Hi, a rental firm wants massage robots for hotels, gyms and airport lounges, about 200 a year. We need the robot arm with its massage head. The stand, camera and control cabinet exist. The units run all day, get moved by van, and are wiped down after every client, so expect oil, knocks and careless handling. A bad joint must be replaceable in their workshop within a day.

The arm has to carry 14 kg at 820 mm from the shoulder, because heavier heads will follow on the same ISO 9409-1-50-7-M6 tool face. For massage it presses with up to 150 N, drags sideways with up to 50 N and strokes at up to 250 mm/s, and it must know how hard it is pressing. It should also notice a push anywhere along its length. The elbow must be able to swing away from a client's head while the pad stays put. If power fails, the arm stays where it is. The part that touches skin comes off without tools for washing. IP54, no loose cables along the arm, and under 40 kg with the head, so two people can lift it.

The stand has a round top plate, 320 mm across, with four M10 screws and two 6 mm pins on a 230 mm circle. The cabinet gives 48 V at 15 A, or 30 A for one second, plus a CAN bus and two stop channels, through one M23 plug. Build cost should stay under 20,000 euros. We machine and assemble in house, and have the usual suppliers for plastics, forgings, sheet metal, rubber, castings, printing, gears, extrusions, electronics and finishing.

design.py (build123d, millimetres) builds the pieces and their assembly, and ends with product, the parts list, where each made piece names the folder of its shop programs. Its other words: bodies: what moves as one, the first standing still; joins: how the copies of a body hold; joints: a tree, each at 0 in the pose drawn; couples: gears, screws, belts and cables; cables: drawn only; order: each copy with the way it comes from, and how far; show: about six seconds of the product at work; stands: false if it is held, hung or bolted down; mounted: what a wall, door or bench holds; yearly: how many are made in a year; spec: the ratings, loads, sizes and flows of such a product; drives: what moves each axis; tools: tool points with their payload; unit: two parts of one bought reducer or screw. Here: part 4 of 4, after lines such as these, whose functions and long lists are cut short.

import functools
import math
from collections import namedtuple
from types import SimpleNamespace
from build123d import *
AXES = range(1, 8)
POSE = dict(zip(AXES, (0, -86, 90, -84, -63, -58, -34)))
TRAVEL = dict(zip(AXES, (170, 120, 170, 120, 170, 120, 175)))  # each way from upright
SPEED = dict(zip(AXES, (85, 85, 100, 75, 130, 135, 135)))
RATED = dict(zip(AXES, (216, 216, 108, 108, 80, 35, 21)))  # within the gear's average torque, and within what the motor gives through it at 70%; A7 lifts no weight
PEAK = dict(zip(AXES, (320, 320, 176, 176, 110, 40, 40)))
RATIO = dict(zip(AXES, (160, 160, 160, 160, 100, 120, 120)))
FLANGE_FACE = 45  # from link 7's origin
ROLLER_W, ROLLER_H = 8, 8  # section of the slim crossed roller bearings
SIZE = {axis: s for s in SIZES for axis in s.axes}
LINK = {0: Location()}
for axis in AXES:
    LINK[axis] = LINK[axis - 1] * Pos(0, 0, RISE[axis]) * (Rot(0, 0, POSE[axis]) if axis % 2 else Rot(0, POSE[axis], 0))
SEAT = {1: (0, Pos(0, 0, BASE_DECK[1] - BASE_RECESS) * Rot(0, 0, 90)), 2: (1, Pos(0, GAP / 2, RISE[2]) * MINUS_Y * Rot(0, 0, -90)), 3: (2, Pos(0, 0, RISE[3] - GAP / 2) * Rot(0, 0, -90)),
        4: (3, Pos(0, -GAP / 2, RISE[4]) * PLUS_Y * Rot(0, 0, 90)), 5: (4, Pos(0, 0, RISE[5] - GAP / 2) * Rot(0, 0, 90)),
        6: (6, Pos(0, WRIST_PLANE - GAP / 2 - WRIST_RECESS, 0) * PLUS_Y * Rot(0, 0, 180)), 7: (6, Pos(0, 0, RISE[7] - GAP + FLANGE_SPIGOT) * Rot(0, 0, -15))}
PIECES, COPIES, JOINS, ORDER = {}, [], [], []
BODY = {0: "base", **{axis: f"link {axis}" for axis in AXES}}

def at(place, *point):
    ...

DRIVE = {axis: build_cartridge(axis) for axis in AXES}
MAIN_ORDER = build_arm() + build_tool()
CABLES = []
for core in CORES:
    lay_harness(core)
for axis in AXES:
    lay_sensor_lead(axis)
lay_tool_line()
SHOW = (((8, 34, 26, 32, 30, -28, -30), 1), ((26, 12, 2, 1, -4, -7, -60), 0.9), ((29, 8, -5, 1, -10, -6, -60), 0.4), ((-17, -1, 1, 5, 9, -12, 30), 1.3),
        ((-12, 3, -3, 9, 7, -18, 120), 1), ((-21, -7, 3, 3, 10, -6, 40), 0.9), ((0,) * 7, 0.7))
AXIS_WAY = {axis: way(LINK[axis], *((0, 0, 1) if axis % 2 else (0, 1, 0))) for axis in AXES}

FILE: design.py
product = {
    "name": "Seven-axis massage robot arm, 14 kg at 820 mm",
    "yearly": 200,
    "pieces": {piece: entry for piece, (entry, _) in PIECES.items()},
    "bodies": {body: [name for _, name, on, _ in COPIES if on == body] for body in [*BODY.values(), *(f"rotor {axis}" for axis in AXES)]},
    "joins": JOINS,
    "joints": [{"name": f"A{axis}", "type": "hinge", "on": BODY[axis - 1], "moves": BODY[axis], "at": at(DRIVE[axis].here, 0, 0, SIZE[axis].race + ROLLER_W / 2), "axis": AXIS_WAY[axis],
                "range": [-TRAVEL[axis] - POSE[axis], TRAVEL[axis] - POSE[axis]]} for axis in AXES]
    + [{"name": f"motor {axis}", "type": "hinge", "on": BODY[SEAT[axis][0]], "moves": f"rotor {axis}", "at": at(DRIVE[axis].here, 0, 0, SIZE[axis].wall + 2), "axis": AXIS_WAY[axis]} for axis in AXES],
    # The cup turns against the motor. A6's cartridge rides on link 6 with its output on the forearm, so there the sign is the other.
    "couples": [{"follows": f"motor {axis}", "drive": f"A{axis}", "ratio": RATIO[axis] * (1 if axis == 6 else -1), "between": DRIVE[axis].gear, "unit": True} for axis in AXES],
    "drives": [{"joint": f"A{axis}", "by": DRIVE[axis].motor, "rated": RATED[axis], "peak": PEAK[axis], "speed": SPEED[axis], "brake": True} for axis in AXES],
    "tools": [{"on": "Flange body-1", "at": at(LINK[7], 0, 0, FLANGE_FACE), "payload_kg": 14}],
    "cables": CABLES,
    "order": ORDER + MAIN_ORDER,
    "show": [{"move": dict(zip((f"A{axis}" for axis in AXES), pose)), "seconds": seconds} for pose, seconds in SHOW],
    "stands": False,
    "mounted": ["Base-1"],
    "spec": {"grams": 33500, "volts": 48, "ip": 54, "mates": [["Flange body-1", "PCD 50"]]},
}
